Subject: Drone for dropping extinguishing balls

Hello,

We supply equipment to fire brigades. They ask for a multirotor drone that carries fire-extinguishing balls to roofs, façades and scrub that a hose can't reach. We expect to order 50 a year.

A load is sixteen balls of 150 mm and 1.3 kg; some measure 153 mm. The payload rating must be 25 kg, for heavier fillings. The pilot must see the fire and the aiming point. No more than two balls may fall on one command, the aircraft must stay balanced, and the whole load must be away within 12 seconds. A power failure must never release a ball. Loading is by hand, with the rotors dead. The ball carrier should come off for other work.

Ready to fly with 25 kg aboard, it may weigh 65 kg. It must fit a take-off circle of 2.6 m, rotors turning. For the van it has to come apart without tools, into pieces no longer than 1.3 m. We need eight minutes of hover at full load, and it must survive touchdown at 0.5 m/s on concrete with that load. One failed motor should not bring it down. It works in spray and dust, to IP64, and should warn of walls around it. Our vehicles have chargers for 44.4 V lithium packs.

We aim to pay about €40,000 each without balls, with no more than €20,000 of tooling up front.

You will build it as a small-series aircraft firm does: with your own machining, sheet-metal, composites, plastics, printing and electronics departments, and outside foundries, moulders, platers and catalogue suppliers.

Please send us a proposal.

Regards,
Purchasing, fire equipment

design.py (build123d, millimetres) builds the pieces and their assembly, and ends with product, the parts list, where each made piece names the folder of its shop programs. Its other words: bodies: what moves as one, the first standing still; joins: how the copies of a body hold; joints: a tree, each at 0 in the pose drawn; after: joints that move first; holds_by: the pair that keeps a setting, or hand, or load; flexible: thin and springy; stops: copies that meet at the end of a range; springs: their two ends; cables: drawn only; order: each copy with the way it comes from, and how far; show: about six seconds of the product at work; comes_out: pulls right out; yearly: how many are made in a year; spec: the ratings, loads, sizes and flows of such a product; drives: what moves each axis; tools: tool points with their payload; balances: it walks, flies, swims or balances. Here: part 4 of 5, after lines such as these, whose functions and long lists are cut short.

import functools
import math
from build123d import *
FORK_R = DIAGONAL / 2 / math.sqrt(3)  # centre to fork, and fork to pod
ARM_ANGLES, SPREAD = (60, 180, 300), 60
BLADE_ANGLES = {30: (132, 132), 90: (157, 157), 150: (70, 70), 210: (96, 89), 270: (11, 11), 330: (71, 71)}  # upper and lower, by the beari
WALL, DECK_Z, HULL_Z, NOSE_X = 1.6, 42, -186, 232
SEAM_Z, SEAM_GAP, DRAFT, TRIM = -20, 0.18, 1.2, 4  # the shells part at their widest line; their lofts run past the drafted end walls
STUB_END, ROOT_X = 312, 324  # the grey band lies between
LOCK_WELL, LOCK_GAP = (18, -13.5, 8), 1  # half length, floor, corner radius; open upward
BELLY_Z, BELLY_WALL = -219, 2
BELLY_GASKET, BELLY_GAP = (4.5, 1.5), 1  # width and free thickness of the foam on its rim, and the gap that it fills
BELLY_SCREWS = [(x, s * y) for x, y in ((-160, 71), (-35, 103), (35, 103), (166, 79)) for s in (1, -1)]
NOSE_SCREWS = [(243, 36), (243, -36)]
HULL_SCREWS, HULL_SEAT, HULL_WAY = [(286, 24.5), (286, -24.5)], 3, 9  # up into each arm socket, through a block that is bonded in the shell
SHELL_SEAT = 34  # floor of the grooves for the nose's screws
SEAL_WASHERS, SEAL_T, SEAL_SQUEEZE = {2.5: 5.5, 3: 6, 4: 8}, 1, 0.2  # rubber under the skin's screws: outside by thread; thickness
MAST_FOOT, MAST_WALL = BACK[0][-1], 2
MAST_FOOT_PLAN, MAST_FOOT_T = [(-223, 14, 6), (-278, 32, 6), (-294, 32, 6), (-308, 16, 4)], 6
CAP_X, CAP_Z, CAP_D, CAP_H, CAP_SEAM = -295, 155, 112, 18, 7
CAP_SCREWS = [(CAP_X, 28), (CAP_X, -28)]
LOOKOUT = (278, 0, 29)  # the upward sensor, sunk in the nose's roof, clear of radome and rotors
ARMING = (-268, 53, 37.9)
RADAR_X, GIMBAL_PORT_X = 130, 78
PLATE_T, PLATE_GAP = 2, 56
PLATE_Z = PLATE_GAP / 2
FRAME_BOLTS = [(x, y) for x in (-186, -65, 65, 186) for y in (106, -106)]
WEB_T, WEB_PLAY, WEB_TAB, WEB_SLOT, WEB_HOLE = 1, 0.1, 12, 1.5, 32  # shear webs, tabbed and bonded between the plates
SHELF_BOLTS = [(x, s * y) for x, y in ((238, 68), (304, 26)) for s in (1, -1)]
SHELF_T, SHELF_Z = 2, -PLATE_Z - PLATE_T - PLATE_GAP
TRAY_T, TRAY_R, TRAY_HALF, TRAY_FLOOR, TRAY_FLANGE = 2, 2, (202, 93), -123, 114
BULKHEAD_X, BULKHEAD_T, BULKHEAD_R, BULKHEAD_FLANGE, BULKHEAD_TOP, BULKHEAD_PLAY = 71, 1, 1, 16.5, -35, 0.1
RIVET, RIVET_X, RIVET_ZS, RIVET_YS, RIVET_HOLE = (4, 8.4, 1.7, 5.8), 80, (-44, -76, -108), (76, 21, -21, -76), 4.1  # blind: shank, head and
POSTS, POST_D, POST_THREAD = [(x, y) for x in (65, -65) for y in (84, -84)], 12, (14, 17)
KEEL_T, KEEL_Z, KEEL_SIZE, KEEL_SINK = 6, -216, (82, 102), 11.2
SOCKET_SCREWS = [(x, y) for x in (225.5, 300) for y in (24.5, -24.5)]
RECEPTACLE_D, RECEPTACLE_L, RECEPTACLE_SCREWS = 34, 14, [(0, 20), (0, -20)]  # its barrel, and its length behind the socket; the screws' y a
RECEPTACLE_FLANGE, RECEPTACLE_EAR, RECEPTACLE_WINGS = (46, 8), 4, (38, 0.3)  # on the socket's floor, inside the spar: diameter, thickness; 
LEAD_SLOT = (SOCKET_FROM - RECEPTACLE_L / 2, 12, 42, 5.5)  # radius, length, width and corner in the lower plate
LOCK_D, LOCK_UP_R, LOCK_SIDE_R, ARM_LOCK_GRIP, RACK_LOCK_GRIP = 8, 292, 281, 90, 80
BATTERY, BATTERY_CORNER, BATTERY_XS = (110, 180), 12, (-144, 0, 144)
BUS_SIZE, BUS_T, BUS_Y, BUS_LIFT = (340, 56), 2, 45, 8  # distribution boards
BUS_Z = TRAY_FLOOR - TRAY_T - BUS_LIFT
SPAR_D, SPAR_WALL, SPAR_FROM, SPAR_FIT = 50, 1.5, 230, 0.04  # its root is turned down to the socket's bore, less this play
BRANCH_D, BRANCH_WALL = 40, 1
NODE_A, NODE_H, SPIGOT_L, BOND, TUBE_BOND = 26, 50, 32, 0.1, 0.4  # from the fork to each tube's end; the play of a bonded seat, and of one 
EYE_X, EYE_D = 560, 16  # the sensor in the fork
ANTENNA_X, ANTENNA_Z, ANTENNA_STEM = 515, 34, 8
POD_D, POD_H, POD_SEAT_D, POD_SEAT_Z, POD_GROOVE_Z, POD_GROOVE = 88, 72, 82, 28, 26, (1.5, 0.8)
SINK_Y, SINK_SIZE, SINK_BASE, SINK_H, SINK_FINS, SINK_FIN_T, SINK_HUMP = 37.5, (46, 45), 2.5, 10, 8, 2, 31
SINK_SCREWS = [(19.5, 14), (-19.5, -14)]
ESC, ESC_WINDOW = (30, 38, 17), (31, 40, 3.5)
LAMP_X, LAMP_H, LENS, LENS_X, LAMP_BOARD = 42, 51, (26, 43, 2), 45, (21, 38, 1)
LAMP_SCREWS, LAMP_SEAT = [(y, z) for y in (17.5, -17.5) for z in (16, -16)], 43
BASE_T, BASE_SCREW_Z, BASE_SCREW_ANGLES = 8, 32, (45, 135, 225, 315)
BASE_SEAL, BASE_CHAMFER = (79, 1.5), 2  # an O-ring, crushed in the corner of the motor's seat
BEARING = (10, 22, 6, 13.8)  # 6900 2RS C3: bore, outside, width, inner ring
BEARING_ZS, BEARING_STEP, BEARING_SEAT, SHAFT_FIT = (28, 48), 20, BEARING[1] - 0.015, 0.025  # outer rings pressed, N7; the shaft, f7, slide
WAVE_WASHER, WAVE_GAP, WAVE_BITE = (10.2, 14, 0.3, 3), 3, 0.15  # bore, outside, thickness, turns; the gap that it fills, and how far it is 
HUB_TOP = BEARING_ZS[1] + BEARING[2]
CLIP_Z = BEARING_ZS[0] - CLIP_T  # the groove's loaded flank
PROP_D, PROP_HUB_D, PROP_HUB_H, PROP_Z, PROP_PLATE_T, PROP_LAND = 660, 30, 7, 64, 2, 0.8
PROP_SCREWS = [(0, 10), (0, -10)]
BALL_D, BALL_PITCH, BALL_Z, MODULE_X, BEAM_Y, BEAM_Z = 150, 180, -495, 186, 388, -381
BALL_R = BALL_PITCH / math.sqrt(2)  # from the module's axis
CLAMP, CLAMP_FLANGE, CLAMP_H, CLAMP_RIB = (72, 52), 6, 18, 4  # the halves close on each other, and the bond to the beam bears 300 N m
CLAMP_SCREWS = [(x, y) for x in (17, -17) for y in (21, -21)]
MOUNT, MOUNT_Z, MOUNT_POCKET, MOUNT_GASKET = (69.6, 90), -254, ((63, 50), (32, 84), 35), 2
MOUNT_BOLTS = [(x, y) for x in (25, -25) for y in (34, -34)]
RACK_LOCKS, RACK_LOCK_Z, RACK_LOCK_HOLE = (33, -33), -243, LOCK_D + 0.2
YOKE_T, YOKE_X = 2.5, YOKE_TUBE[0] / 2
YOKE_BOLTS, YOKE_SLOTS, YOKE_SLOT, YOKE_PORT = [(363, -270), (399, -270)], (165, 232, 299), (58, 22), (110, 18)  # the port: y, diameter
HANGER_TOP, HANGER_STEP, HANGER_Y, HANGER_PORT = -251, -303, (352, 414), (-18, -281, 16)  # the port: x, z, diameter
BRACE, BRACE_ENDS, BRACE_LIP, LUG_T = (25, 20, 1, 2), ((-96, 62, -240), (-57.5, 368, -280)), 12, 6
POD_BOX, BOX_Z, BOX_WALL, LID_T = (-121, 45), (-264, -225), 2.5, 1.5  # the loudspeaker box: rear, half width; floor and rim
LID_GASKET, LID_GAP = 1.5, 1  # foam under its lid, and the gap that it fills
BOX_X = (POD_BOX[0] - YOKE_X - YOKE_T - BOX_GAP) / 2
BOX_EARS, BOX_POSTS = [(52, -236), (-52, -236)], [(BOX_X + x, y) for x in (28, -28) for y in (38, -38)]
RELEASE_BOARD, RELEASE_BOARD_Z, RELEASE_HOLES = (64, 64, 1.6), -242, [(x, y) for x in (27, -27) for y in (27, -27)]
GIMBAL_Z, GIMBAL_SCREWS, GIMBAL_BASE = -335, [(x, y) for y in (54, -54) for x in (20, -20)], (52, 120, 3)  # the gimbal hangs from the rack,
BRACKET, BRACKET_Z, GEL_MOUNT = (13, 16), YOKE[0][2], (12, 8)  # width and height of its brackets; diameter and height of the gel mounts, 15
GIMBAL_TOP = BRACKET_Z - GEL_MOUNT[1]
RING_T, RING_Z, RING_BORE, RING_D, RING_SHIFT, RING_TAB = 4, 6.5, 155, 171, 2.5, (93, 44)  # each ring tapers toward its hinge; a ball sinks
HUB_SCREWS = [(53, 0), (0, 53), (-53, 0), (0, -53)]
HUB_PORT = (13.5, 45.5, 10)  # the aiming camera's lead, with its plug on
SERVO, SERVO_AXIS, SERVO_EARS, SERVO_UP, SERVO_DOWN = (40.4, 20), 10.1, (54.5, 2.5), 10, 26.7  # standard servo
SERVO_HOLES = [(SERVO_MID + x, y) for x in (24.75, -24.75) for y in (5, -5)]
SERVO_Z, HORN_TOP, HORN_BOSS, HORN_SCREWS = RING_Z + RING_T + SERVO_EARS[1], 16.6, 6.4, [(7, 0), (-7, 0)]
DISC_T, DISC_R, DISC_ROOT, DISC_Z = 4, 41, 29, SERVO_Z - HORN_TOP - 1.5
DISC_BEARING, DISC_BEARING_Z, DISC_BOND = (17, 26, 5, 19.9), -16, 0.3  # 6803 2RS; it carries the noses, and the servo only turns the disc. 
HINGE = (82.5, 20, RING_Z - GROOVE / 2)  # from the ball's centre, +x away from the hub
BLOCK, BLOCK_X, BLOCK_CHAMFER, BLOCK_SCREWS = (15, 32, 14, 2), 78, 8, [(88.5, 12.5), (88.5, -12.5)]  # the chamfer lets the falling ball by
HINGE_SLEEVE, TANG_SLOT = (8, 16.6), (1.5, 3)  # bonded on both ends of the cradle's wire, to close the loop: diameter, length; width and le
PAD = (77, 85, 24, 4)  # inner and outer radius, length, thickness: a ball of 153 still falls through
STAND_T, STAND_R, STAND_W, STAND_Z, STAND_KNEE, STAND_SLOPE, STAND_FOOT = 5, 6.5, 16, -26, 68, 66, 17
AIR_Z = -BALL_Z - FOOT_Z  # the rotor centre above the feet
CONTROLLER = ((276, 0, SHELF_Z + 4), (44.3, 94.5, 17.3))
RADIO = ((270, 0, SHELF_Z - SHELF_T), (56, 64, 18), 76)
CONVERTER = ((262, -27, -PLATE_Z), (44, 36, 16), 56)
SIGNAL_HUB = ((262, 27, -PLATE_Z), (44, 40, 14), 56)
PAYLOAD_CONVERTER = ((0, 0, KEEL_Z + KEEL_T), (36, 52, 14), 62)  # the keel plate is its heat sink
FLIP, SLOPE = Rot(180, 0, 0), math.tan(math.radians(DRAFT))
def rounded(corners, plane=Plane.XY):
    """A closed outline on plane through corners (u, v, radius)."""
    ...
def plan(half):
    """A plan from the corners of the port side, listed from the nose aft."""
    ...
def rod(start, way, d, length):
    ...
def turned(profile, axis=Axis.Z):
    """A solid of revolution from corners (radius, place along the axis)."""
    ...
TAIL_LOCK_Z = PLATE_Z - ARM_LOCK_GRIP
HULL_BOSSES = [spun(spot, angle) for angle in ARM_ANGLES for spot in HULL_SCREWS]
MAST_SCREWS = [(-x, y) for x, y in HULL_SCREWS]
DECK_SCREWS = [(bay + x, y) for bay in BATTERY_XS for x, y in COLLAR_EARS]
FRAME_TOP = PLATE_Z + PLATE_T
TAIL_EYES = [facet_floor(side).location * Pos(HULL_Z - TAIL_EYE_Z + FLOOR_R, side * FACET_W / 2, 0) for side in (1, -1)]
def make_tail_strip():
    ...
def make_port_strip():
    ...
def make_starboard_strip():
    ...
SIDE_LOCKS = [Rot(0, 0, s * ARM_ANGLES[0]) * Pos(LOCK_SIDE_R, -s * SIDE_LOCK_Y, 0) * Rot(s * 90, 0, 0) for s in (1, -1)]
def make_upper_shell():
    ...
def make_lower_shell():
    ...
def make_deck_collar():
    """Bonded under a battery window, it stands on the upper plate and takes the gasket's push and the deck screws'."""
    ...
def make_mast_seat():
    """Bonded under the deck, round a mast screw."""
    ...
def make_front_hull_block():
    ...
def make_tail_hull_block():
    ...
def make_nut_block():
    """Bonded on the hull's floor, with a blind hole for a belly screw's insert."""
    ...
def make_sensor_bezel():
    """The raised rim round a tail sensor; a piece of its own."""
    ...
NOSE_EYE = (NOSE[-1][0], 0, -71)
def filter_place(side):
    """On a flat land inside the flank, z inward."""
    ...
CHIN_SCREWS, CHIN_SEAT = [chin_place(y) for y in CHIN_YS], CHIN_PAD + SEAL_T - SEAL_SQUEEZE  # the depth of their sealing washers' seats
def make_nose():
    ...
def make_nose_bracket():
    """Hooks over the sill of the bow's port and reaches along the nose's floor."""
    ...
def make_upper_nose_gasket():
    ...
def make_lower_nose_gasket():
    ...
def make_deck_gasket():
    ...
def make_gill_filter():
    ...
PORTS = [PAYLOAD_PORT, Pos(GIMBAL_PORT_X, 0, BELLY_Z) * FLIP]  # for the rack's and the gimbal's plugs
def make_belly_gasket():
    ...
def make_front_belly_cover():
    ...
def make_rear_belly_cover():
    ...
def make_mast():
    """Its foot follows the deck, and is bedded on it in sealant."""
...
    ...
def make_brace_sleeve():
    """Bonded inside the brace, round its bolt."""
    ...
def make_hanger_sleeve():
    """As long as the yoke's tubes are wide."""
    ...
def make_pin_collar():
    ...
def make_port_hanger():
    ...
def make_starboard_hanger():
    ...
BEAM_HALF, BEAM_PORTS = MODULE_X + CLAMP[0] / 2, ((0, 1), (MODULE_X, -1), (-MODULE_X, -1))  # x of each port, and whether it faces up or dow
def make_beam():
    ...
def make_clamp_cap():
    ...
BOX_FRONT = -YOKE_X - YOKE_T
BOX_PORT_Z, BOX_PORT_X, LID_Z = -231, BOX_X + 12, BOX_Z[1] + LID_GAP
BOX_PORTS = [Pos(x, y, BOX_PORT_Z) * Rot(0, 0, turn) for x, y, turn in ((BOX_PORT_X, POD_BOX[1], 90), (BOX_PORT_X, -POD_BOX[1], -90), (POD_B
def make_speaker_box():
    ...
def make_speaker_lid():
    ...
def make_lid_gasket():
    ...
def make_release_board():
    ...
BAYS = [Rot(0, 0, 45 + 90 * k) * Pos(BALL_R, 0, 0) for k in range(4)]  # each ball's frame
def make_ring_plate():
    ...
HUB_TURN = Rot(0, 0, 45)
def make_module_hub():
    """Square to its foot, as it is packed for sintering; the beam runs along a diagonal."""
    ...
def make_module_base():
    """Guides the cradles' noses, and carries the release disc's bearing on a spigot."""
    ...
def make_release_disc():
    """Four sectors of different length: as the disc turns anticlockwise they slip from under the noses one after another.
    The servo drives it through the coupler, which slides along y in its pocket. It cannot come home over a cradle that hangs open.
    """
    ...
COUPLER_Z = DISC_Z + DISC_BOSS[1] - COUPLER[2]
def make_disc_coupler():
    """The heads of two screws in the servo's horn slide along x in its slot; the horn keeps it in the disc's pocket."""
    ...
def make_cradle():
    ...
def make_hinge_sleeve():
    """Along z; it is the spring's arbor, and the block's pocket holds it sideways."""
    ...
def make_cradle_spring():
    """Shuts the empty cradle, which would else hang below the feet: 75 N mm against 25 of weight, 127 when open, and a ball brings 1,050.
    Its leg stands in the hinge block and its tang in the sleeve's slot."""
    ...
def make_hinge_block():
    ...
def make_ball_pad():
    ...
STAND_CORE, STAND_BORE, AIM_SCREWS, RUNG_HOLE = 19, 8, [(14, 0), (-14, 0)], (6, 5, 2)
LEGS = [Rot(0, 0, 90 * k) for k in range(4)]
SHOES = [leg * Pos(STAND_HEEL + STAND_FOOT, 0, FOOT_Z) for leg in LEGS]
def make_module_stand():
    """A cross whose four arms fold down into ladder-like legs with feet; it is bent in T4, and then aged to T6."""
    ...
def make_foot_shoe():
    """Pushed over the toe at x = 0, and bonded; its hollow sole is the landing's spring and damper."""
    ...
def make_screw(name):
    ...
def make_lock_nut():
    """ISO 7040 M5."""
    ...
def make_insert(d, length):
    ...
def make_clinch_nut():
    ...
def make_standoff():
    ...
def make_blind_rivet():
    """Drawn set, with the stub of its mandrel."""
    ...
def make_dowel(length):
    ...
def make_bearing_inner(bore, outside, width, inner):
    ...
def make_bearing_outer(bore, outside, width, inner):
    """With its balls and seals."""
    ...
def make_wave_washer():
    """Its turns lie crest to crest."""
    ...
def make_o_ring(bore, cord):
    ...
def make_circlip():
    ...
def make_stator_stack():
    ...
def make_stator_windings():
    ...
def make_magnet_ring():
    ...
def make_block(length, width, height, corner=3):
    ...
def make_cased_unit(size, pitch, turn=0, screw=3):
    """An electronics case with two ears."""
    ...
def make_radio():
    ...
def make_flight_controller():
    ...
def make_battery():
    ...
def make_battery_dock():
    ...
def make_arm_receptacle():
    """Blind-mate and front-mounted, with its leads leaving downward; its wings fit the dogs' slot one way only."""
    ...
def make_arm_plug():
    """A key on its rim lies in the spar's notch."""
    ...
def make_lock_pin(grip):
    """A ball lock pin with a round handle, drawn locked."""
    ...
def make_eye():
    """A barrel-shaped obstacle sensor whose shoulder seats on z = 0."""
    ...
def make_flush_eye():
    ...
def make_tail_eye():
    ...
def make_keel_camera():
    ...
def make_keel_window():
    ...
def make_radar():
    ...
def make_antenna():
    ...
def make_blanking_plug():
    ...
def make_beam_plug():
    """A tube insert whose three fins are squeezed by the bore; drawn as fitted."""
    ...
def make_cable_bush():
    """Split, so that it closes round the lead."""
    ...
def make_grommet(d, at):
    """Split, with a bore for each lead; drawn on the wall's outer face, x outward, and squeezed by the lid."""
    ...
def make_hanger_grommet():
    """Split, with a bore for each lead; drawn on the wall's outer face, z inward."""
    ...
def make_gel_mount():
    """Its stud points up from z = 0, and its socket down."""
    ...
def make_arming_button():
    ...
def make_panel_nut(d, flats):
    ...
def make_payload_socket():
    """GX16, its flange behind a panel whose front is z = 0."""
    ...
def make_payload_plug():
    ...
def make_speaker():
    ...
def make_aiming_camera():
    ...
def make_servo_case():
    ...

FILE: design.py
def make_servo_output():
    """The 25-tooth spline with its round aluminium horn."""
    with BuildPart() as output:
        add(turned([(0, SERVO_UP - 3), (2.95, SERVO_UP - 3), (2.95, SERVO_UP + 1.7), (10, SERVO_UP + 1.7), (10, HORN_TOP), (HORN_BOSS / 2, HORN_TOP), (HORN_BOSS / 2, HORN_TOP + 2), (0, HORN_TOP + 2)]))
        with Locations(*HORN_SCREWS):
            Hole(3 / 2)
    return output.part


def make_gimbal_base():
    """The gimbal's pieces are drawn about the camera's centre."""
    top, thick = GIMBAL_TOP - GIMBAL_Z, GIMBAL_BASE[2]
    with BuildPart() as base:
        add(Pos(0, 0, top - thick) * make_block(*GIMBAL_BASE, 5))
        add(rod((0, 0, top - thick), (0, 0, -1), 38, 16 - thick))
        add([rod((x, y, top), (0, 0, -1), 3.4, thick) for x, y in GIMBAL_SCREWS] + [rod((0, 0, top - 16), (0, 0, 1), 12.1, 10)], mode=Mode.SUBTRACT)
    return base.part


def make_gimbal_pan():
    top = GIMBAL_TOP - GIMBAL_Z - 16.1
    with BuildPart() as arm:
        add([rod((0, 0, top), (0, 0, -1), 38, 6), rod((0, 0, top), (0, 0, 1), 12, 10), rod((-44, 0, 0), (-1, 0, 0), 32, 13)])
        extrude(Face(rounded([(0, top - 0.5, 1), (-57, top - 0.5, 18), (-57, 0, 1), (-49, 0, 1), (-49, top - 6, 12), (0, top - 6, 1)], Plane.XZ)), 11, both=True)
        add(rod((-44, 0, 0), (-1, 0, 0), 10.1, 8), mode=Mode.SUBTRACT)
    return arm.part


def make_gimbal_roll():
    with BuildPart() as fork_arm:
        extrude(Face(rounded(plan([(-38, 28.1, 8), (0, 28.1, 1), (0, 35, 1), (-43.9, 35, 14)]))), 9, both=True)
        add([rod((0, s * 28.1, 0), (0, s, 0), 28, 8) for s in (1, -1)] + [rod((-43.9, 0, 0), (-1, 0, 0), 10, 7.9)])
        add(rod((0, -33, 0), (0, 1, 0), 8.1, 66), mode=Mode.SUBTRACT)
    return fork_arm.part


def make_gimbal_camera():
    with BuildPart() as camera:
        add(rod((0, -28, 0), (0, 1, 0), 62, 56))
        fillet(camera.edges().filter_by(GeomType.CIRCLE), 8)
        add([rod((0, 0, 0), (1, 0, 0), 36, 36), rod((0, -32.9, 0), (0, 1, 0), 8, 65.8)])
        add(rod((34, 0, 0), (1, 0, 0), 30, 3), mode=Mode.SUBTRACT)
    return camera.part


def make_ball():
    with BuildPart() as ball:
        Sphere(BALL_D / 2)
    return ball.part


# ---------------------------------------------------------------- places
AIR = Pos(0, 0, AIR_Z)
ALONG_X, ACROSS = Rot(0, 90, 0), Plane.YZ.location  # z turned to +x; a piece drawn flat stood across x
SIDES = (1, -1)  # port, starboard
ARMS = [AIR * Rot(0, 0, angle) for angle in ARM_ANGLES]  # port, tail, starboard
FRONT_ARMS, TAIL_ARM = ARMS[::2], ARMS[1]
HEADINGS = [angle + s * SPREAD for angle in ARM_ANGLES for s in (-1, 1)]
BRANCHES = [arm * Pos(FORK_R, 0, 0) * Rot(0, 0, s * SPREAD) for arm in ARMS for s in (-1, 1)]
PODS = [branch * Pos(FORK_R, 0, 0) for branch in BRANCHES]
REAR_PODS = (2, 3)
MOTORS = [pod * turn for pod in PODS for turn in (Location(), FLIP)]  # upper and lower in turn
ROTORS = [MOTORS[2 * k + low] * Rot(0, 0, s * (blades[low] - HEADINGS[k])) for k, blades in enumerate(BLADE_ANGLES.values()) for low, s in enumerate((1, -1))]
SENSES = [sense * s for sense in (-1, 1) * 3 for s in (1, -1)]  # 1 is anticlockwise from above
PROPS = [rotor * (Pos(0, 0, PROP_Z + PROP_HUB_H) * FLIP if k % 2 else Pos(0, 0, PROP_Z)) for k, rotor in enumerate(ROTORS)]
PROP_TOP = PROP_Z + PROP_HUB_H + PROP_PLATE_T
SINKS = [pod * seat for pod in PODS for seat in SINK_SEATS]
ARM_LOCKS = [AIR * SIDE_LOCKS[0], TAIL_ARM * Pos(LOCK_UP_R, 0, TAIL_LOCK_Z) * FLIP, AIR * SIDE_LOCKS[1]]
BUSES = [AIR * Pos(0, s * BUS_Y, BUS_Z) * FLIP for s in SIDES]
MODULES = [AIR * Pos(x, s * BEAM_Y, BALL_Z) * Rot(0, 0, 90 - 90 * s) for s in SIDES for x in (MODULE_X, -MODULE_X)]  # the starboard ones are turned round, so that opposite drops balance
CRADLES = [module * bay for module in MODULES for bay in BAYS]
SERVOS = [module * Pos(0, 0, SERVO_Z) * FLIP for module in MODULES]
CLAMPS = [*(module * Pos(0, 0, BEAM_Z - BALL_Z) for module in MODULES), *(AIR * Pos(0, s * BEAM_Y, BEAM_Z) * FLIP for s in SIDES)]
BRACE_BOLTS = [AIR * brace_place(s) * Pos(x, 0, BRACE[1] / 2) for s in SIDES for x in (0, BRACE_SPAN)]
HANGER_BOLTS = [AIR * Pos(BOX_FRONT, s * y, z) * Rot(0, -90, 0) for s in SIDES for y, z in YOKE_BOLTS]
RIVETS = [AIR * Rot(0, 0, turn) * at for turn in (0, 180) for at in (
    *(Pos(RIVET_X, s * (TRAY_HALF[1] + TRAY_T), z) * Rot(-s * 90, 0, 0) for s in SIDES for z in RIVET_ZS), *(Pos(RIVET_X, y, TRAY_FLOOR - TRAY_T) * FLIP for y in RIVET_YS))]  # heads outside
GIMBAL = AIR * Pos(0, 0, GIMBAL_Z)
WEB_PLACES = {kind: [AIR * place * Rot(90, 0, 0) * Pos(0, 0, -WEB_T / 2) for name, place in web_runs() if name == kind] for kind in WEBS}
YOKE_TUBES = [AIR * Pos(0, s * YOKE_PORT[0], yoke_height(YOKE_PORT[0])) * Rot(0, 0, s * 90) * Rot(0, -YOKE_SLOPE, 0) for s in SIDES]
SEALED = SEAL_T - SEAL_SQUEEZE
GROMMET_WAYS = [(y, z) for y in (2.2, -2.2) for z in (2.2, -2.2)]
GEL_PADS = [(CONTROLLER[0][0] + x, y) for x in (14, -14) for y in (24, -24)]


def spots(places, z, at, turn=Location()):
    """Each point at, at height z, in each of the places."""
    return [place * Pos(x, y, z) * turn for place in places for x, y in at]


if __name__ == "__main__":
    socket, spacer, post, bus, dock, battery = make_arm_socket(), make_frame_spacer(), make_keel_post(), make_distribution_board(), make_battery_dock(), make_battery()
    spar, branch, node, band, upper_fairing, lower_fairing = make_spar(), make_branch(), make_fork_node(), make_root_band(), make_upper_fairing(), make_lower_fairing()
    barrel, spigot, sink, lamp_housing, lens, lamp_board = make_pod_barrel(), make_pod_spigot(), make_heat_sink(), make_lamp_housing(), make_lens(), make_lamp_board()
    base, bell, shaft, propeller_plate, ccw, cw = make_motor_base(), make_motor_bell(), make_motor_shaft(), make_propeller_plate(), make_ccw_propeller(), make_cw_propeller()
    stack, windings, magnets, inner, outer, circlip = make_stator_stack(), make_stator_windings(), make_magnet_ring(), make_bearing_inner(*BEARING), make_bearing_outer(*BEARING), make_circlip()
    yoke, brace, beam, cap, ring_plate, hub, module_base = make_yoke_plate(), make_brace(), make_beam(), make_clamp_cap(), make_ring_plate(), make_module_hub(), make_module_base()
    disc, cradle, block, pad, stand, ball = make_release_disc(), make_cradle(), make_hinge_block(), make_ball_pad(), make_module_stand(), make_ball()
    servo, horn, aiming_camera, receptacle, plug = make_servo_case(), make_servo_output(), make_aiming_camera(), make_arm_receptacle(), make_arm_plug()
    eye, flush_eye, tail_eye, hood, antenna, controller, gel_pad = make_eye(), make_flush_eye(), make_tail_eye(), make_sensor_hood(), make_antenna(), make_block(*ESC), make_block(12, 12, 4, 1)
    bezel, m3_insert, m4_insert, lock_nut, clinch_nut, standoff = make_sensor_bezel(), make_insert(3, 5), make_insert(4, 8), make_lock_nut(), make_clinch_nut(), make_standoff()
    gill_filter, sleeve, beam_plug, cable_bush = make_gill_filter(), make_brace_sleeve(), make_beam_plug(), make_cable_bush()
    spring, deck_gasket, root_gasket, lead_liner, port_liner, yoke_liner = make_cradle_spring(), make_deck_gasket(), make_root_gasket(), make_lead_liner(), make_port_liner(), make_yoke_liner()
    rail_web, tail_web, long_web, short_web, yoke_tube, bracket = make_rail_web(), make_tail_web(), make_long_arm_web(), make_short_arm_web(), make_yoke_tube(), make_gimbal_bracket()
    collar, mast_seat, hull_block_front, nut_block, lock_seal, guide = make_deck_collar(), make_mast_seat(), make_front_hull_block(), make_nut_block(), make_lock_seal(), make_lead_guide()
    deck_washer, belly_washer, hull_washer, washer = make_washer(2.5, SEAL_WASHERS[2.5], SEAL_T), make_washer(3, SEAL_WASHERS[3], SEAL_T), make_washer(4, SEAL_WASHERS[4], SEAL_T), make_washer(4.3, 9, 0.8)
    o_ring, wave_washer, hinge_sleeve, gel_mount, grommet = make_o_ring(*BASE_SEAL), make_wave_washer(), make_hinge_sleeve(), make_gel_mount(), make_grommet(3, GROMMET_WAYS)
    disc_inner, disc_outer, gx_socket, gx_nut, gx_plug = make_bearing_inner(*DISC_BEARING), make_bearing_outer(*DISC_BEARING), make_payload_socket(), make_panel_nut(16, 18), make_payload_plug()
    shoe, coupler, pin_collar, hanger_sleeve, hanger_grommet = make_foot_shoe(), make_disc_coupler(), make_pin_collar(), make_hanger_sleeve(), make_hanger_grommet()
    nose_web, bulkhead, rivet, left_strip, right_strip, crotch_strip = make_nose_web(), make_tray_bulkhead(), make_blind_rivet(), make_left_fairing_strip(), make_right_fairing_strip(), make_crotch_strip()
    short_dowel, long_dowel, arm_lock, rack_lock = make_dowel(BRANCH_D), make_dowel(SPAR_D), make_lock_pin(ARM_LOCK_GRIP), make_lock_pin(RACK_LOCK_GRIP)
    assembly = Compound(children=[
        AIR * Pos(0, 0, TRAY_TOP) * make_lower_plate(),  # Lower plate-1
        AIR * Pos(0, 0, PLATE_Z) * make_upper_plate(),  # Upper plate-1
        *[at * lead_liner for at in spots(ARMS, TRAY_TOP, [(LEAD_SLOT[0], 0)])],  # Lead liner
        *[AIR * Pos(0, 0, z) * at * port_liner for z, ports in ((TRAY_TOP, PLATE_PORTS), (SHELF_Z - SHELF_T, SHELF_PORTS)) for at in ports],  # Port liner
        *[arm * socket for arm in ARMS],  # Arm socket
        *[arm * receptacle for arm in ARMS],  # Arm receptacle
        *[at * make_screw("ISO4762 M3x12") for at in spots([arm * ACROSS for arm in ARMS], SPAR_FROM + RECEPTACLE_EAR, RECEPTACLE_SCREWS)],  # Receptacle screw
        *[at * rail_web for at in WEB_PLACES["rail"]],  # Rail web
        WEB_PLACES["cross"][0] * make_cross_web(),  # Cross web-1
        *[at * tail_web for at in WEB_PLACES["tail"]],  # Tail web
        *[at * nose_web for at in WEB_PLACES["nose"]],  # Nose web
        *[at * long_web for at in WEB_PLACES["long"]],  # Long arm web
        *[at * short_web for at in WEB_PLACES["short"]],  # Short arm web
        *[at * make_screw("ISO7380 M4x10") for at in spots(ARMS, TRAY_TOP, SOCKET_SCREWS, FLIP) + spots(ARMS, PLATE_Z + PLATE_T, SOCKET_SCREWS)],  # Socket screw
        *[at * spacer for at in spots([AIR], -PLATE_Z, FRAME_BOLTS) + spots([AIR], SHELF_Z, SHELF_BOLTS)],  # Frame spacer
        *[at * make_screw("ISO7380 M4x10") for at in spots([AIR], FRAME_TOP, FRAME_BOLTS) + spots([AIR], TRAY_TOP - TRAY_T, FRAME_BOLTS, FLIP)],  # Frame bolt
        *[at * make_screw("ISO7380 M4x10") for at in spots([AIR], -PLATE_Z, SHELF_BOLTS) + spots([AIR], SHELF_Z - SHELF_T, SHELF_BOLTS, FLIP)],  # Shelf bolt
        *[at * clinch_nut for at in spots([AIR], TRAY_FLOOR, DOCK_SCREWS) + spots([AIR], SHELF_Z, RADIO_SCREWS)],  # Small clinch nut
        AIR * make_battery_tray(),  # Battery tray-1
        *[AIR * Rot(0, 0, turn) * Pos(BULKHEAD_X, 0, 0) * ACROSS * bulkhead for turn in (0, 180)],  # Tray bulkhead
        *[at * rivet for at in RIVETS],  # Tray rivet
        *[at * standoff for at in spots([AIR], TRAY_FLOOR, BUS_STANDS, FLIP)],  # Standoff
        *[at * bus for at in BUSES],  # Distribution board
        *[at * make_screw("ISO7380 M3x8") for at in spots([AIR], BUS_Z - BUS_T, BUS_STANDS, FLIP)],  # Board screw
        *[AIR * Pos(x, 0, TRAY_FLOOR - TRAY_T) * FLIP * dock for x in BATTERY_XS],  # Battery dock
        *[at * make_screw("ISO7380 M3x6") for at in spots([AIR], TRAY_FLOOR - TRAY_T - 2, DOCK_SCREWS, FLIP)],  # Dock screw
        *[AIR * Pos(x, 0, 0) * battery for x in BATTERY_XS],  # Battery
        *[at * post for at in spots([AIR], KEEL_Z + KEEL_T, POSTS)],  # Keel post
        *[at * make_screw("ISO7380 M5x12") for at in spots([AIR], TRAY_FLOOR, POSTS)],  # Post screw
        AIR * Pos(0, 0, KEEL_Z) * make_keel_plate(),  # Keel plate-1
        *[at * make_screw("ISO10642 M5x16") for at in spots([AIR], KEEL_Z, POSTS, FLIP)],  # Keel screw
        AIR * Pos(0, 0, KEEL_Z) * make_belly_mount(),  # Belly mount-1
        *[at * make_screw("ISO4762 M6x16") for at in spots([AIR], KEEL_Z + KEEL_T, MOUNT_BOLTS)],  # Mount bolt
        AIR * Pos(0, 0, SHELF_Z - SHELF_T) * make_avionics_shelf(),  # Avionics shelf-1
        *[at * gel_pad for at in spots([AIR], SHELF_Z, GEL_PADS)],  # Gel pad
        AIR * Pos(*CONTROLLER[0]) * make_flight_controller(),  # Flight controller-1
        AIR * Pos(*RADIO[0]) * FLIP * make_radio(),  # Radio-1
        AIR * Pos(*CONVERTER[0]) * make_cased_unit(*CONVERTER[1:], screw=2.5),  # Power module-1
        AIR * Pos(*SIGNAL_HUB[0]) * make_cased_unit(*SIGNAL_HUB[1:], screw=2.5),  # Signal hub-1
        AIR * Pos(*PAYLOAD_CONVERTER[0]) * make_cased_unit(*PAYLOAD_CONVERTER[1:], 90, 2.5),  # Payload converter-1
        *[at * make_screw("ISO7380 M2.5x6") for at in spots([AIR], 2 - PLATE_Z, LOWER_TAPS) + spots([AIR], KEEL_Z + KEEL_T + 2, KEEL_TAPS)],  # Avionics screw
        *[at * make_screw("ISO7380 M3x6") for at in spots([AIR], RADIO[0][2] - 2, RADIO_SCREWS, FLIP)],  # Radio screw
        AIR * make_lower_shell(),  # Lower shell-1
        AIR * make_tail_strip(),  # Tail strip-1
        AIR * make_port_strip(),  # Port strip-1
        AIR * make_starboard_strip(),  # Starboard strip-1
        *[arm * hull_block_front for arm in FRONT_ARMS],  # Front hull block
        TAIL_ARM * make_tail_hull_block(),  # Tail hull block-1
        *[at * nut_block for at in spots([AIR], HULL_Z + WALL, BELLY_SCREWS)],  # Nut block
        *[at * hull_washer for at in spots([AIR], -FRAME_TOP - HULL_SEAT, HULL_BOSSES, FLIP) + spots([AIR], MAST_FOOT + MAST_FOOT_T, MAST_SCREWS)],  # Hull washer
        *[at * make_screw("ISO7380 M4x12") for at in spots([AIR], -FRAME_TOP - HULL_SEAT - SEALED, HULL_BOSSES, FLIP)],  # Hull screw
        AIR * make_upper_shell(),  # Upper shell-1
        *[AIR * Pos(x, 0, FRAME_TOP) * collar for x in BATTERY_XS],  # Deck collar
        *[at * mast_seat for at in spots([AIR], FRAME_TOP, MAST_SCREWS)],  # Mast seat
        *[AIR * Pos(x, 0, DECK_Z) * deck_gasket for x in BATTERY_XS],  # Deck gasket
        AIR * make_nose(),  # Nose-1
        AIR * Pos(NOSE_X, 0, SEAM_Z) * Rot(0, -DRAFT, 0) * ACROSS * make_upper_nose_gasket(),  # Upper nose gasket-1
        AIR * Pos(NOSE_X, 0, SEAM_Z) * Rot(0, DRAFT, 0) * ACROSS * make_lower_nose_gasket(),  # Lower nose gasket-1
        AIR * make_nose_bracket(),  # Nose bracket-1
        *[AIR * at * Pos(0, 0, -CHIN_SEAT) * m3_insert for at in CHIN_SCREWS],  # Bracket insert
        *[AIR * at * Pos(0, 0, -CHIN_SEAT) * belly_washer for at in CHIN_SCREWS],  # Chin washer
        *[AIR * at * make_screw("ISO10642 M3x8") for at in CHIN_SCREWS],  # Chin screw
        *[AIR * filter_place(s) * gill_filter for s in SIDES],  # Gill filter
        *[at * deck_washer for at in spots([AIR], DECK_Z, DECK_SCREWS) + spots([AIR], SHELL_SEAT, NOSE_SCREWS)],  # Sealing washer
        *[at * make_screw("ISO7380 M2.5x16") for at in spots([AIR], DECK_Z + SEALED, DECK_SCREWS)],  # Shell screw
        *[at * make_screw("ISO7380 M2.5x8") for at in spots([AIR], SHELL_SEAT + SEALED, NOSE_SCREWS)],  # Nose screw
        AIR * make_front_belly_cover(),  # Front belly cover-1

        AIR * make_rear_belly_cover(),  # Rear belly cover-1
        AIR * Pos(0, 0, HULL_Z - BELLY_GAP) * make_belly_gasket(),  # Belly gasket-1
        AIR * Pos(0, 0, KEEL_Z - MOUNT_GASKET) * make_mount_gasket(),  # Mount gasket-1
        *[at * m3_insert for at in spots([AIR], HULL_Z + WALL, BELLY_SCREWS, FLIP)],  # Shell insert
        *[at * belly_washer for at in spots([AIR], HULL_Z - 4, BELLY_SCREWS, FLIP)],  # Belly washer
        *[at * make_screw("ISO4762 M3x12") for at in spots([AIR], HULL_Z - 4 - SEALED, BELLY_SCREWS, FLIP)],  # Belly screw
        AIR * make_mast(),  # Mast-1
        AIR * Pos(CAP_X, 0, CAP_Z) * make_gnss_antenna(),  # GNSS antenna-1
        *[at * make_screw("ISO7380 M4x25") for at in spots([AIR], MAST_FOOT + MAST_FOOT_T + SEALED, MAST_SCREWS)],  # Mast screw
        *[at * make_screw("ISO7380 M3x8") for at in spots([AIR], CAP_Z - 3.5, CAP_SCREWS, FLIP)],  # Radome screw
        *[AIR * at * flush_eye for at in (Pos(*NOSE_EYE) * ALONG_X, Pos(*LOOKOUT))],  # Flush sensor
        *[AIR * at * tail_eye for at in TAIL_EYES],  # Tail sensor
        *[AIR * at * bezel for at in TAIL_EYES],  # Sensor bezel
        AIR * make_keel_camera(),  # Keel camera-1
        AIR * make_keel_window(),  # Keel camera window-1
        AIR * Pos(RADAR_X, 0, BELLY_Z) * make_radar(),  # Radar-1
        AIR * Pos(*ARMING) * make_arming_button(),  # Arming button-1
        AIR * Pos(*ARMING) * Pos(0, 0, -WALL - BOND - 2) * make_panel_nut(12, 14),  # Button nut-1
        *[AIR * at * gx_socket for at in PORTS],  # Payload socket
        *[AIR * at * gx_nut for at in PORTS],  # Socket nut
        *[AIR * at * gx_plug for at in PORTS],  # Payload plug
        *[arm * spar for arm in ARMS],  # Spar
        *[arm * plug for arm in ARMS],  # Arm plug
        *[arm * guide for arm in ARMS],  # Lead guide
        *[at * Pos(0, 0, -LOCK_GAP) * Rot(lean, 0, 0) * lock_seal for at, lean in zip(ARM_LOCKS, (-DRAFT, 0, DRAFT))],  # Lock seal
        *[at * arm_lock for at in ARM_LOCKS],  # Arm lock pin
        *[arm * Pos(ROOT_X - BAND_T, 0, 0) * ACROSS * band for arm in ARMS],  # Root band
        *[arm * Pos(ROOT_X - BAND_T, 0, 0) * ACROSS * GASKET_SEAT * FLIP * root_gasket for arm in ARMS],  # Root gasket
        *[arm * Pos(FORK_R, 0, 0) * node for arm in ARMS],  # Fork node
        *[at * Pos(NODE_A, 0, 0) * branch for at in BRANCHES],  # Branch
        *[at * long_dowel for at in spots(ARMS, -SPAR_D / 2, [(FORK_R - NODE_PIN, 0)])],  # Long dowel
        *[at * short_dowel for at in spots(BRANCHES, -BRANCH_D / 2, [(NODE_PIN, 0)]) + [at for x in SPIGOT_PINS for at in spots(PODS, -BRANCH_D / 2, [(x, 0)])]],  # Short dowel
        *[arm * upper_fairing for arm in ARMS],  # Upper fairing
        *[arm * lower_fairing for arm in ARMS],  # Lower fairing
        *[arm * left_strip for arm in ARMS],  # Left fairing strip
        *[arm * right_strip for arm in ARMS],  # Right fairing strip
        *[arm * crotch_strip for arm in ARMS],  # Crotch strip
        *[arm * Pos(EYE_X, 0, 0) * ALONG_X * eye for arm in ARMS],  # Fork sensor
        *[arm * Pos(EYE_X, 0, 0) * hood for arm in FRONT_ARMS],  # Sensor hood
        *[arm * Pos(ANTENNA_X, 0, ANTENNA_Z) * antenna for arm in FRONT_ARMS],  # Antenna
        TAIL_ARM * Pos(ANTENNA_X, 0, ANTENNA_Z) * make_blanking_plug(),  # Blanking plug-1
        *[pod * barrel for pod in PODS],  # Pod barrel
        *[pod * spigot for pod in PODS],  # Pod spigot
        *[at * sink for at in SINKS],  # Heat sink
        *[at * FLIP * controller for at in SINKS],  # Speed controller
        *[at * make_screw("ISO4762 M2.5x8") for at in spots(SINKS, SINK_BASE, SINK_SCREWS)],  # Heat sink screw
        *[pod * lamp_housing for pod in PODS],  # Lamp housing
        *[pod * Pos(LAMP_X, 0, 0) * ACROSS * lamp_board for pod in PODS],  # Lamp board
        *[pod * Pos(LENS_X, 0, 0) * ACROSS * lens for k, pod in enumerate(PODS) if k not in REAR_PODS],  # White lens
        *[pod * Pos(LENS_X, 0, 0) * ACROSS * lens for k, pod in enumerate(PODS) if k in REAR_PODS],  # Green lens
        *[at * make_screw("ISO7380 M2.5x8") for at in spots([pod * ACROSS for pod in PODS], LAMP_SEAT, LAMP_SCREWS)],  # Lamp screw
        *[motor * base for motor in MOTORS],  # Motor base
        *[motor * Pos(0, 0, POD_SEAT_Z + 0.4 * BASE_SEAL[1]) * o_ring for motor in MOTORS],  # Base seal
        *[motor * Rot(0, 0, a) * Pos(POD_D / 2, 0, BASE_SCREW_Z) * ALONG_X * make_screw("ISO10642 M3x10") for motor in MOTORS for a in BASE_SCREW_ANGLES],  # Base screw
        *[motor * stack for motor in MOTORS],  # Stator
        *[motor * windings for motor in MOTORS],  # Windings
        *[motor * Pos(0, 0, z) * outer for motor in MOTORS for z in BEARING_ZS],  # Bearing outer ring
        *[rotor * Pos(0, 0, z) * inner for rotor in ROTORS for z in BEARING_ZS],  # Bearing inner ring
        *[rotor * Pos(0, 0, HUB_TOP - WAVE_BITE) * wave_washer for rotor in ROTORS],  # Wave washer
        *[rotor * bell for rotor in ROTORS],  # Motor bell
        *[rotor * magnets for rotor in ROTORS],  # Magnet ring
        *[rotor * shaft for rotor in ROTORS],  # Motor shaft
        *[rotor * Pos(0, 0, CLIP_Z) * circlip for rotor in ROTORS],  # Circlip
        *[at * cw for at, sense in zip(PROPS, SENSES) if sense < 0],  # CW propeller
        *[at * ccw for at, sense in zip(PROPS, SENSES) if sense > 0],  # CCW propeller
        *[rotor * Pos(0, 0, PROP_TOP - PROP_PLATE_T) * propeller_plate for rotor in ROTORS],  # Propeller plate
        *[at * make_screw("ISO4762 M3x14") for at in spots(ROTORS, PROP_TOP, PROP_SCREWS)],  # Propeller screw
        *[rotor * Pos(0, 0, PROP_TOP) * make_screw("ISO7380 M4x10") for rotor in ROTORS],  # Shaft screw
        *[AIR * Pos(x, 0, 0) * ACROSS * yoke for x in (YOKE_X, BOX_FRONT)],  # Yoke plate
        *[at * yoke_tube for at in YOKE_TUBES],  # Yoke tube
        *[AIR * Pos(BOX_FRONT, 0, 0) * ACROSS * yoke_slot(s, YOKE_PORT[0]) * yoke_liner for s in SIDES],  # Yoke liner
        *[AIR * Pos(YOKE_X + YOKE_T, y, RACK_LOCK_Z) * ALONG_X * pin_collar for y in RACK_LOCKS],  # Pin collar
        *[AIR * Pos(BOX_FRONT + RACK_LOCK_GRIP, y, RACK_LOCK_Z) * ALONG_X * rack_lock for y in RACK_LOCKS],  # Rack lock pin
        AIR * make_port_hanger(),  # Port hanger-1
        AIR * make_starboard_hanger(),  # Starboard hanger-1
        *[at * Pos(0, 0, -YOKE_T) * FLIP * hanger_sleeve for at in HANGER_BOLTS],  # Hanger sleeve
        *[AIR * Pos(HANGER_PORT[0], s * HANGER_Y[0], HANGER_PORT[1]) * Rot(-s * 90, 0, 0) * hanger_grommet for s in SIDES],  # Hanger grommet
        *[at * make_screw("ISO4762 M5x90") for at in HANGER_BOLTS],  # Hanger bolt
        *[AIR * brace_place(s) * brace for s in SIDES],  # Brace
        *[at * Pos(0, 0, BRACE[2] - BRACE[1]) * sleeve for at in BRACE_BOLTS],  # Brace sleeve
        *[at * make_screw("ISO4762 M5x35") for at in BRACE_BOLTS],  # Brace bolt
        *[at * lock_nut for at in spots(HANGER_BOLTS, 2 * BOX_FRONT, [(0, 0)], FLIP) + spots(BRACE_BOLTS, -BRACE[1] - LUG_T, [(0, 0)], FLIP)],  # Lock nut
        AIR * make_speaker_box(),  # Speaker box-1
        *[at * m4_insert for at in spots([AIR * ACROSS], BOX_FRONT, BOX_EARS)],  # Ear insert
        *[at * make_screw("ISO7380 M4x12") for at in spots([AIR * ACROSS], -YOKE_X, BOX_EARS)],  # Ear screw
        AIR * Pos(BOX_X, 0, BOX_Z[0] + BOX_WALL) * make_speaker(),  # Loudspeaker-1
        AIR * Pos(BOX_X, 0, RELEASE_BOARD_Z) * make_release_board(),  # Release board-1
        *[AIR * at * grommet for at in BOX_PORTS[:2]],  # Side grommet
        AIR * BOX_PORTS[2] * make_grommet(5, [(0, 0)]),  # Rear grommet-1
        AIR * Pos(BOX_X, 0, LID_Z - LID_GASKET) * make_lid_gasket(),  # Lid gasket-1
        AIR * Pos(BOX_X, 0, LID_Z) * make_speaker_lid(),  # Speaker lid-1
        *[at * m3_insert for at in spots([AIR * Pos(BOX_X, 0, 0)], RELEASE_BOARD_Z, RELEASE_HOLES) + spots([AIR], LID_Z, BOX_POSTS)],  # Box insert
        *[at * make_screw("ISO7380 M3x6") for at in spots([AIR * Pos(BOX_X, 0, 0)], RELEASE_BOARD_Z + RELEASE_BOARD[2], RELEASE_HOLES) + spots([AIR], LID_Z + LID_T, BOX_POSTS)],  # Box screw
        *[AIR * Pos(0, s * BEAM_Y, BEAM_Z) * beam for s in SIDES],  # Beam
        *[AIR * Pos(end * BEAM_HALF, s * BEAM_Y, BEAM_Z) * Rot(0, end * 90, 0) * beam_plug for s in SIDES for end in (1, -1)],  # Beam plug
        *[at * cap for at in CLAMPS],  # Clamp cap
        *[at * m4_insert for at in spots(CLAMPS, 0, CLAMP_SCREWS)],  # Clamp insert
        *[at * washer for at in spots(CLAMPS, CLAMP_FLANGE, CLAMP_SCREWS)],  # Clamp washer
        *[at * make_screw("ISO4762 M4x16") for at in spots(CLAMPS, CLAMP_FLANGE + 0.8, CLAMP_SCREWS)],  # Clamp screw
        *[module * HUB_TURN.inverse() * hub for module in MODULES],  # Module hub
        *[at * m4_insert for at in spots(MODULES, RING_Z + RING_T, HUB_SCREWS, FLIP)],  # Hub insert
        *[module * Pos(0, 0, RING_Z) * ring_plate for module in MODULES],  # Ring plate
        *[at * cable_bush for at in spots(MODULES, RING_Z, [HUB_PORT[:2]])],  # Cable bush
        *[module * module_base for module in MODULES],  # Module base
        *[module * stand for module in MODULES],  # Module stand
        *[module * at * shoe for module in MODULES for at in SHOES],  # Foot shoe
        *[at * make_screw("ISO4762 M4x50") for at in spots(MODULES, STAND_Z - STAND_T, HUB_SCREWS, FLIP)],  # Module bolt
        *[module * Pos(0, 0, STAND_Z - STAND_T) * FLIP * aiming_camera for module in MODULES],  # Aiming camera
        *[at * make_screw("ISO7380 M3x6") for at in spots(MODULES, STAND_Z - STAND_T - 2, AIM_SCREWS, FLIP)],  # Camera screw
        *[at * servo for at in SERVOS],  # Servo
        *[at * horn for at in SERVOS],  # Servo horn
        *[at * make_screw("ISO7380 M2.5x6") for at in spots(MODULES, SERVO_Z, SERVO_HOLES)],  # Servo screw
        *[module * disc for module in MODULES],  # Release disc
        *[module * Pos(0, 0, COUPLER_Z) * coupler for module in MODULES],  # Disc coupler
        *[module * Pos(0, 0, DISC_BEARING_Z) * disc_outer for module in MODULES],  # Disc bearing outer ring
        *[module * Pos(0, 0, DISC_BEARING_Z) * disc_inner for module in MODULES],  # Disc bearing inner ring
        *[at * make_screw("ISO4762 M3x4") for at in spots(MODULES, SERVO_Z - HORN_TOP, HORN_SCREWS, FLIP)],  # Disc screw
        *[at * cradle for at in CRADLES],  # Cradle
        *[at * Pos(HINGE[0], HINGE_SLEEVE[1] / 2, HINGE[2]) * Rot(90, 0, 0) * hinge_sleeve for at in CRADLES],  # Hinge sleeve
        *[at * spring for at in CRADLES],  # Cradle spring
        *[at * block for at in CRADLES],  # Hinge block
        *[at * make_screw("ISO7380 M3x12") for at in spots(CRADLES, RING_Z + RING_T, BLOCK_SCREWS)],  # Hinge screw
        *[at * Rot(0, 0, s * 90) * Pos(0, 0, RING_Z - PAD[3]) * pad for at in CRADLES for s in SIDES],  # Ball pad
        *[at * ball for at in CRADLES[:8]],  # Yellow ball
        *[at * ball for at in CRADLES[8:]],  # Pink ball
        *[AIR * Pos(0, s * GIMBAL_SCREWS[0][1], BRACKET_Z) * bracket for s in SIDES],  # Gimbal bracket
        *[at * m3_insert for at in spots([AIR], BRACKET_Z, GIMBAL_SCREWS, FLIP)],  # Gimbal insert
        *[at * gel_mount for at in spots([AIR], BRACKET_Z, GIMBAL_SCREWS)],  # Gel mount
        GIMBAL * make_gimbal_base(),  # Gimbal base-1
        *[at * make_screw("ISO7380 M3x6") for at in spots([AIR], GIMBAL_TOP - GIMBAL_BASE[2], GIMBAL_SCREWS, FLIP)],  # Gimbal screw
        GIMBAL * make_gimbal_pan(),  # Gimbal pan arm-1
        GIMBAL * make_gimbal_roll(),  # Gimbal roll fork-1
        GIMBAL * make_gimbal_camera(),  # Gimbal camera-1
    ])


# ---------------------------------------------------------------- the product
def point(place, *spot):
    return [round(v, 3) for v in (place * Pos(*spot)).position]


def way(place, *direction):
    return [round(v, 6) for v in (place * Pos(*direction)).position - place.position]


def nth(name, k, each=1):
    """The copies of a piece that belong to the kth (from 0) of its sub-assemblies."""
    return [f"{name}-{k * each + i + 1}" for i in range(each)]


def one(name, k=0):
    return f"{name}-{k + 1}"


def copies(name, *numbers):
    return [f"{name}-{n}" for n in numbers]


def put(names, place=None, *move):
    """A step of the assembly: the copies come along move, which points from their place outward in the frame place."""
    step, travel = {"put": [names] if isinstance(names, str) else names}, Vector(*move).length
    return step | {"from": way(place, *(v / travel for v in move)), "travel": round(travel)} if move else step


def group(name, *steps):
    return {"group": name, "steps": list(steps)}


def propeller_of(k):
    return one("CCW propeller" if SENSES[k] > 0 else "CW propeller", SENSES[:k].count(SENSES[k]))


def lens_of(k):
    return one("Green lens", REAR_PODS.index(k)) if k in REAR_PODS else one("White lens", k - 2 * (k > REAR_PODS[-1]))


def ball_of(k):
    return one("Yellow ball", k) if k < 8 else one("Pink ball", k - 8)


def motor_steps(k):
    at, (low, high) = MOTORS[k], zip(nth("Bearing outer ring", k, 2), nth("Bearing inner ring", k, 2))
    return [group(f"bell {k + 1}", put(one("Motor bell", k)), put(one("Motor shaft", k), at, 0, 0, -40), put(one("Magnet ring", k), at, 0, 0, -40)),
            group(f"motor {k + 1}", put(one("Motor base", k)), put(list(low), at, 0, 0, -20), put(list(high), at, 0, 0, 20), put([one("Stator", k), one("Windings", k)], at, 0, 0, 30),
                  put(one("Wave washer", k), at, 0, 0, 15), put(f"@bell {k + 1}", at, 0, 0, 45), put(one("Circlip", k), at, 0, 0, -15)),
            group(f"controller {k + 1}", put(one("Heat sink", k)), put(one("Speed controller", k), SINKS[k], 0, 0, -20))]


def pod_steps(k):
    at, steps = PODS[k], []
    for m in (2 * k, 2 * k + 1):
        steps += [put(f"@controller {m + 1}", SINKS[m], 0, 0, 40), put(nth("Heat sink screw", m, 2), SINKS[m], 0, 0, 25)]
    for m in (2 * k, 2 * k + 1):
        steps += [put(one("Base seal", m), MOTORS[m], 0, 0, 20), put(f"@motor {m + 1}", MOTORS[m], 0, 0, 30), *(put(screw, MOTORS[m] * Rot(0, 0, a), 25, 0, 0) for screw, a in zip(nth("Base screw", m, 4), BASE_SCREW_ANGLES))]
    return [*motor_steps(2 * k), *motor_steps(2 * k + 1),
            group(f"pod {k + 1}", put(one("Pod barrel", k)), put(one("Pod spigot", k), at, -35, 0, 0), put(one("Short dowel", 12 + k), at, 0, 0, 70), put(one("Lamp board", k), at, 15, 0, 0),
                  put(one("Lamp housing", k), at, 20, 0, 0), put(nth("Lamp screw", k, 4), at, 20, 0, 0), put(lens_of(k), at, 10, 0, 0), *steps)]


def arm_steps(k):
    at, pods = ARMS[k], (2 * k, 2 * k + 1)
    fittings = [put("Blanking plug-1", at, 0, 0, 20)] if at is TAIL_ARM else [put(one("Antenna", k // 2), at, 0, 0, 20), put(one("Sensor hood", k // 2), at, 140, 0, 0)]
    return [*pod_steps(pods[0]), *pod_steps(pods[1]),
            group(f"fairing {k + 1}", put(one("Lower fairing", k)), put([one(name, k) for name in FAIRING_STRIPS], at, 0, 0, 50)),
            group(f"arm {k + 1}", put(one("Fork node", k)), put(one("Spar", k), at, -50, 0, 0), put(one("Long dowel", k), at, 0, 0, 60),
                  *(put(one("Branch", p), BRANCHES[p], 50, 0, 0) for p in pods), put([one("Short dowel", p) for p in pods], at, 0, 0, 60), put(one("Root band", k), at, -115, 0, 0),
                  put(one("Root gasket", k), at, -115, 0, 0),
                  put(f"@fairing {k + 1}", at, 0, 0, -70), put(one("Upper fairing", k), at, 0, 0, 50), put(one("Fork sensor", k), at, 160, 0, 0), *fittings,
                  put(one("Lead guide", k), at, -95, 0, 0), put(one("Arm plug", k), at, -40, 0, 0),
                  *(put(f"@pod {p + 1}", PODS[p], 50, 0, 0) for p in pods), put([one("Short dowel", 6 + p) for p in pods], at, 0, 0, 90))]


def module_steps(k):
    bays, up, down = range(4 * k, 4 * k + 4), (AIR, 0, 0, 50), (AIR, 0, 0, -90)
    lowered = lambda at: {"turn": {"at": point(at, DISC_R - BALL_R, 0, DISC_Z), "axis": way(at, 0, 1, 0), "angle": 2.5}, "path": [way(at, 22, 0, 0), [0, 0, -60]]}
    hinge = lambda b: group(f"cradle {b + 1}", put(one("Hinge sleeve", b)), put(one("Cradle spring", b), CRADLES[b], 0, -25, 0),
                            put(one("Cradle", b), CRADLES[b], 0, 0, -25))  # its long legs are sprung 11 apart, with 3 N, and their ends let into the sleeve
    return [*map(hinge, bays),
            group(f"hub {k + 1}", put(one("Module hub", k)), put(nth("Hub insert", k, 4), *down), put(nth("Clamp insert", k, 4), *up)),
            group(f"base {k + 1}", put(one("Module base", k)), put([one(f"Disc bearing {ring} ring", k) for ring in ("outer", "inner")], *up), put(one("Release disc", k), *up), put(one("Disc coupler", k), *up)),
            group(f"module {k + 1}", put(one("Ring plate", k)), put(one("Cable bush", k), *up), put(nth("Ball pad", k, 8), *down), put([one("Servo", k), one("Servo horn", k)], *up), put(nth("Servo screw", k, 4), *up),
                  put(nth("Disc screw", k, 2), *down), put(f"@hub {k + 1}", *up), put(f"@base {k + 1}", *down),
                  *(put(f"@cradle {b + 1}") | lowered(CRADLES[b]) for b in bays), put([one("Hinge block", b) for b in bays], *down),
                  put(nth("Hinge screw", k, 8), *up), put(one("Module stand", k), *down),
                  *(put(name, MODULES[k] * leg, 20, 0, 0) for name, leg in zip(nth("Foot shoe", k, 4), LEGS)),
                  put(nth("Module bolt", k, 4), *down), put(one("Aiming camera", k), *down), put(nth("Camera screw", k, 2), *down))]


def order():
    up, down = lambda travel=40: (AIR, 0, 0, travel), lambda travel=40: (AIR, 0, 0, -travel)
    every = lambda name, count: nth(name, 0, count)
    gimbal = ["Gimbal base-1", "Gimbal pan arm-1", "Gimbal roll fork-1", "Gimbal camera-1"]
    return [
        put("Lower plate-1"), put(every("Lead liner", 3) + every("Port liner", len(PLATE_PORTS)), *down()),
        put(every("Arm socket", 3), *up()), put(nth("Socket screw", 0, 12), *down()), put(["Power module-1", "Signal hub-1"], *up()), put(every("Avionics screw", 4), *up()),
        group("shelf", put("Avionics shelf-1"), put(copies("Small clinch nut", 7, 8), *up()), put(copies("Port liner", 6, 7), *down()), put("Radio-1", *down()), put(every("Radio screw", 2), *down()),
              put(every("Gel pad", 4), *up()), put("Flight controller-1", *up()), put(nth("Frame spacer", 2, 4), *up()), put(nth("Shelf bolt", 1, 4), *down())),
        put("@shelf", *down(70)), put(every("Shelf bolt", 4), *up()), put(WEB_COPIES, *up(70)),
        group("upper plate", put("Upper plate-1"), put(every("Frame spacer", 8), *down()), put(every("Frame bolt", 8), *up())), put("@upper plate", *up(70)), put(nth("Socket screw", 1, 12), *up()),
        group("keel", put("Belly mount-1"), put("Keel plate-1", *up()), put(every("Mount bolt", 4), *up()), put("Mount gasket-1", *down(50)),
              put("Payload converter-1", *up()), put(copies("Avionics screw", 5, 6), *up())),
        group("tray", put("Battery tray-1"), put(every("Standoff", 12) + every("Small clinch nut", 6), *up(110)), put(every("Tray bulkhead", 2), *up(110)),
              *(put(one("Tray rivet", k), at, 0, 0, 20) for k, at in enumerate(RIVETS)), put(every("Battery dock", 3), *down()), put(every("Dock screw", 6), *down()),
              put(every("Distribution board", 2), *down()), put(every("Board screw", 12), *down()), put(every("Keel post", 4), *down()), put(every("Post screw", 4), *up(110)),
              put("@keel", *down()), put(every("Keel screw", 4), *down(60))),
        put("@tray", *down(100)), put(nth("Frame bolt", 1, 8), *down()),
        *(put(names, arm, 110, 0, 0) for k, arm in enumerate(ARMS) for names in (one("Arm receptacle", k), nth("Receptacle screw", k, 2))),
        group("bracket", put("Nose bracket-1"), *(put(one(name, k), at, 0, 0, 20) for name in ("Bracket insert", "Chin washer") for k, at in enumerate(CHIN_SCREWS))),
        *(group(f"nut {k + 1}", put(one("Nut block", k)), put(one("Shell insert", k), *down())) for k in range(len(BELLY_SCREWS))),
        group("lower shell", put("Lower shell-1"), *(put(f"@nut {k + 1}", *up()) for k in range(len(BELLY_SCREWS))), put([*every("Front hull block", 2), "Tail hull block-1"], *up(60)), put("Lock seal-2", *down()),
              *(put(one(name), *up()) for name in HULL_STRIPS),
              put("Lower nose gasket-1", AIR, 20, 0, 0), put("@bracket") | {"path": [[0, 0, 12], [50, 0, 0]]},
              *(put(one(name, k), at, 0, 0, 30) for name in ("Tail sensor", "Sensor bezel") for k, at in enumerate(TAIL_EYES)), put(["Keel camera-1", "Keel camera window-1"], *down(70))),
        put("@lower shell", *down(240)), put(every("Hull washer", 6), *down(70)), put(every("Hull screw", 6), *down(70)),
        group("upper shell", put("Upper shell-1"), put(every("Deck collar", 3) + every("Mast seat", 2), *down(70)), put("Arming button-1", *up()), put("Button nut-1", *down(70)),
              put(every("Deck gasket", 3), *up()), *(put(one("Lock seal", k), ARM_LOCKS[k], 0, 0, 30) for k in (0, 2))), put("@upper shell", *up(80)), put("Upper nose gasket-1", AIR, 110, 0, 0),
        group("nose", put("Nose-1"), put("Flush sensor-1", AIR, 30, 0, 0), put("Flush sensor-2", *up()), *(put(one("Gill filter", k), filter_place(s), 18, 0, 36) for k, s in enumerate(SIDES))),
        put("@nose", AIR, 110, 0, 0), put(every("Sealing washer", len(UPPER_TAPS)), *up()), put(every("Shell screw", len(DECK_SCREWS)) + every("Nose screw", 2), *up()),
        *(put(one("Chin screw", k), at, 0, 0, 25) for k, at in enumerate(CHIN_SCREWS)),
        group("rear belly", put("Rear belly cover-1"), put("Payload socket-1") | {"path": [[30, 0, 0], [0, 0, 40]]}, put("Socket nut-1", AIR, -30, 0, 0)),
        group("belly", put("Front belly cover-1"), put(["Radar-1", "Payload socket-2"], *up()), put("Socket nut-2", *down()), put("@rear belly", AIR, -40, 0, 0), put("Belly gasket-1", *up())),
        put("@belly", *down(80)), *(put(every(name, len(BELLY_SCREWS)), *down(80)) for name in ("Belly washer", "Belly screw")),
        group("mast", put("Mast-1"), put("GNSS antenna-1", *up()), put(every("Radome screw", 2), *down(50))),
        put("@mast", *up()), put(copies("Hull washer", 7, 8), *up()), put(every("Mast screw", 2), *up()),
        *(step for k, arm in enumerate(ARMS) for step in (*arm_steps(k), put(f"@arm {k + 1}", arm, 130, 0, 0), put(one("Arm lock pin", k), ARM_LOCKS[k], 0, 0, 130))),
        *(step for low, move in enumerate((up(), down())) for step in (
            put([propeller_of(k) for k in range(low, 12, 2)], *move), put([one("Propeller plate", k) for k in range(low, 12, 2)], *move),
            put([screw for k in range(low, 12, 2) for screw in (*nth("Propeller screw", k, 2), one("Shaft screw", k))], *move))),
        *(step for k in range(4) for step in module_steps(k)),
        group("speaker box", put("Speaker box-1"), put(every("Box insert", 8), *up()), put(every("Ear insert", 2), AIR, 20, 0, 0), put("Loudspeaker-1", *up(50)), put("Release board-1", *up()),
              put(every("Box screw", 4), *up()), put([*every("Side grommet", 2), "Rear grommet-1"], *up()), put("Lid gasket-1", *up()), put("Speaker lid-1", *up()), put(nth("Box screw", 1, 4), *up())),
        *(group(name.lower(), put(f"{name}-1"), put(nth("Clamp insert", 4 + k, 4), *down()), put(nth("Hanger sleeve", k, 2), AIR, 80, 0, 0),
                put(one("Hanger grommet", k), AIR, 0, -SIDES[k] * 15, 0)) for k, name in enumerate(HANGERS)),
        *(group(f"brace {k + 1}", put(one("Brace", k)), *(put(name, brace_place(s), move, 0, 0) for name, move in zip(nth("Brace sleeve", k, 2), (-30, 30)))) for k, s in enumerate(SIDES)),
        *(group(f"gimbal bracket {k + 1}", put(one("Gimbal bracket", k)), put(nth("Gimbal insert", k, 2), *down())) for k in range(2)),
        group("rack", put("Yoke plate-2"), put("@speaker box", AIR, -40, 0, 0), put(every("Ear screw", 2), AIR, 30, 0, 0), put(every("Yoke tube", 2), AIR, 30, 0, 0), put(every("Yoke liner", 2), AIR, -20, 0, 0),
              *(put(f"@gimbal bracket {k + 1}", AIR, 30, 0, 0) for k in range(2)), *(put(f"@{name.lower()}", *down(70)) for name in HANGERS),
              put("Yoke plate-1", AIR, 30, 0, 0), put(every("Pin collar", 2), AIR, 20, 0, 0), put(every("Hanger bolt", 4), AIR, -130, 0, 0), put(every("Lock nut", 4), AIR, 30, 0, 0), *(put(f"@brace {k + 1}", *up(70)) for k in range(2)),
              *(step for k, s in enumerate(SIDES) for step in (put(nth("Brace bolt", k, 2), brace_place(s), 0, 0, 70), put(nth("Lock nut", 2 + k, 2), brace_place(s), 0, 0, -30))),
              put(every("Beam", 2), *down()), put(copies("Clamp cap", 5, 6), *down()), *(put(nth(name, 2, 8), *down()) for name in ("Clamp washer", "Clamp screw")),
              *(put(f"@module {k + 1}", *down()) for k in range(4)), put(every("Clamp cap", 4), *up()), *(put(every(name, 16), *up()) for name in ("Clamp washer", "Clamp screw")),
              put(copies("Beam plug", 1, 3), AIR, 30, 0, 0), put(copies("Beam plug", 2, 4), AIR, -30, 0, 0),  # the leads are drawn through the beams' open ends first
              put(every("Gel mount", 4), *down()), put(gimbal, *down(60)), put(every("Gimbal screw", 4), *down(120))),
        put("@rack", *down(60)), put(every("Rack lock pin", 2), AIR, 110, 0, 0), put("Payload plug-1", AIR, -40, 0, 0), put("Payload plug-2", *down()),
        *(put(ball_of(k)) | {"path": [[0, 0, 86], [0, math.copysign(170, way(at, 1, 0, 0)[1]), 0]]} for k, at in enumerate(CRADLES)),
        put(every("Battery", 3), *up(190))]


HANGERS = ("Port hanger", "Starboard hanger")
HULL_STRIPS, FAIRING_STRIPS = ("Tail strip", "Port strip", "Starboard strip"), ("Left fairing strip", "Right fairing strip", "Crotch strip")
WEB_COPIES = ["Cross web-1", *(one(name, k) for name in ("Rail web", "Tail web", "Nose web", "Long arm web", "Short arm web") for k in range(2))]
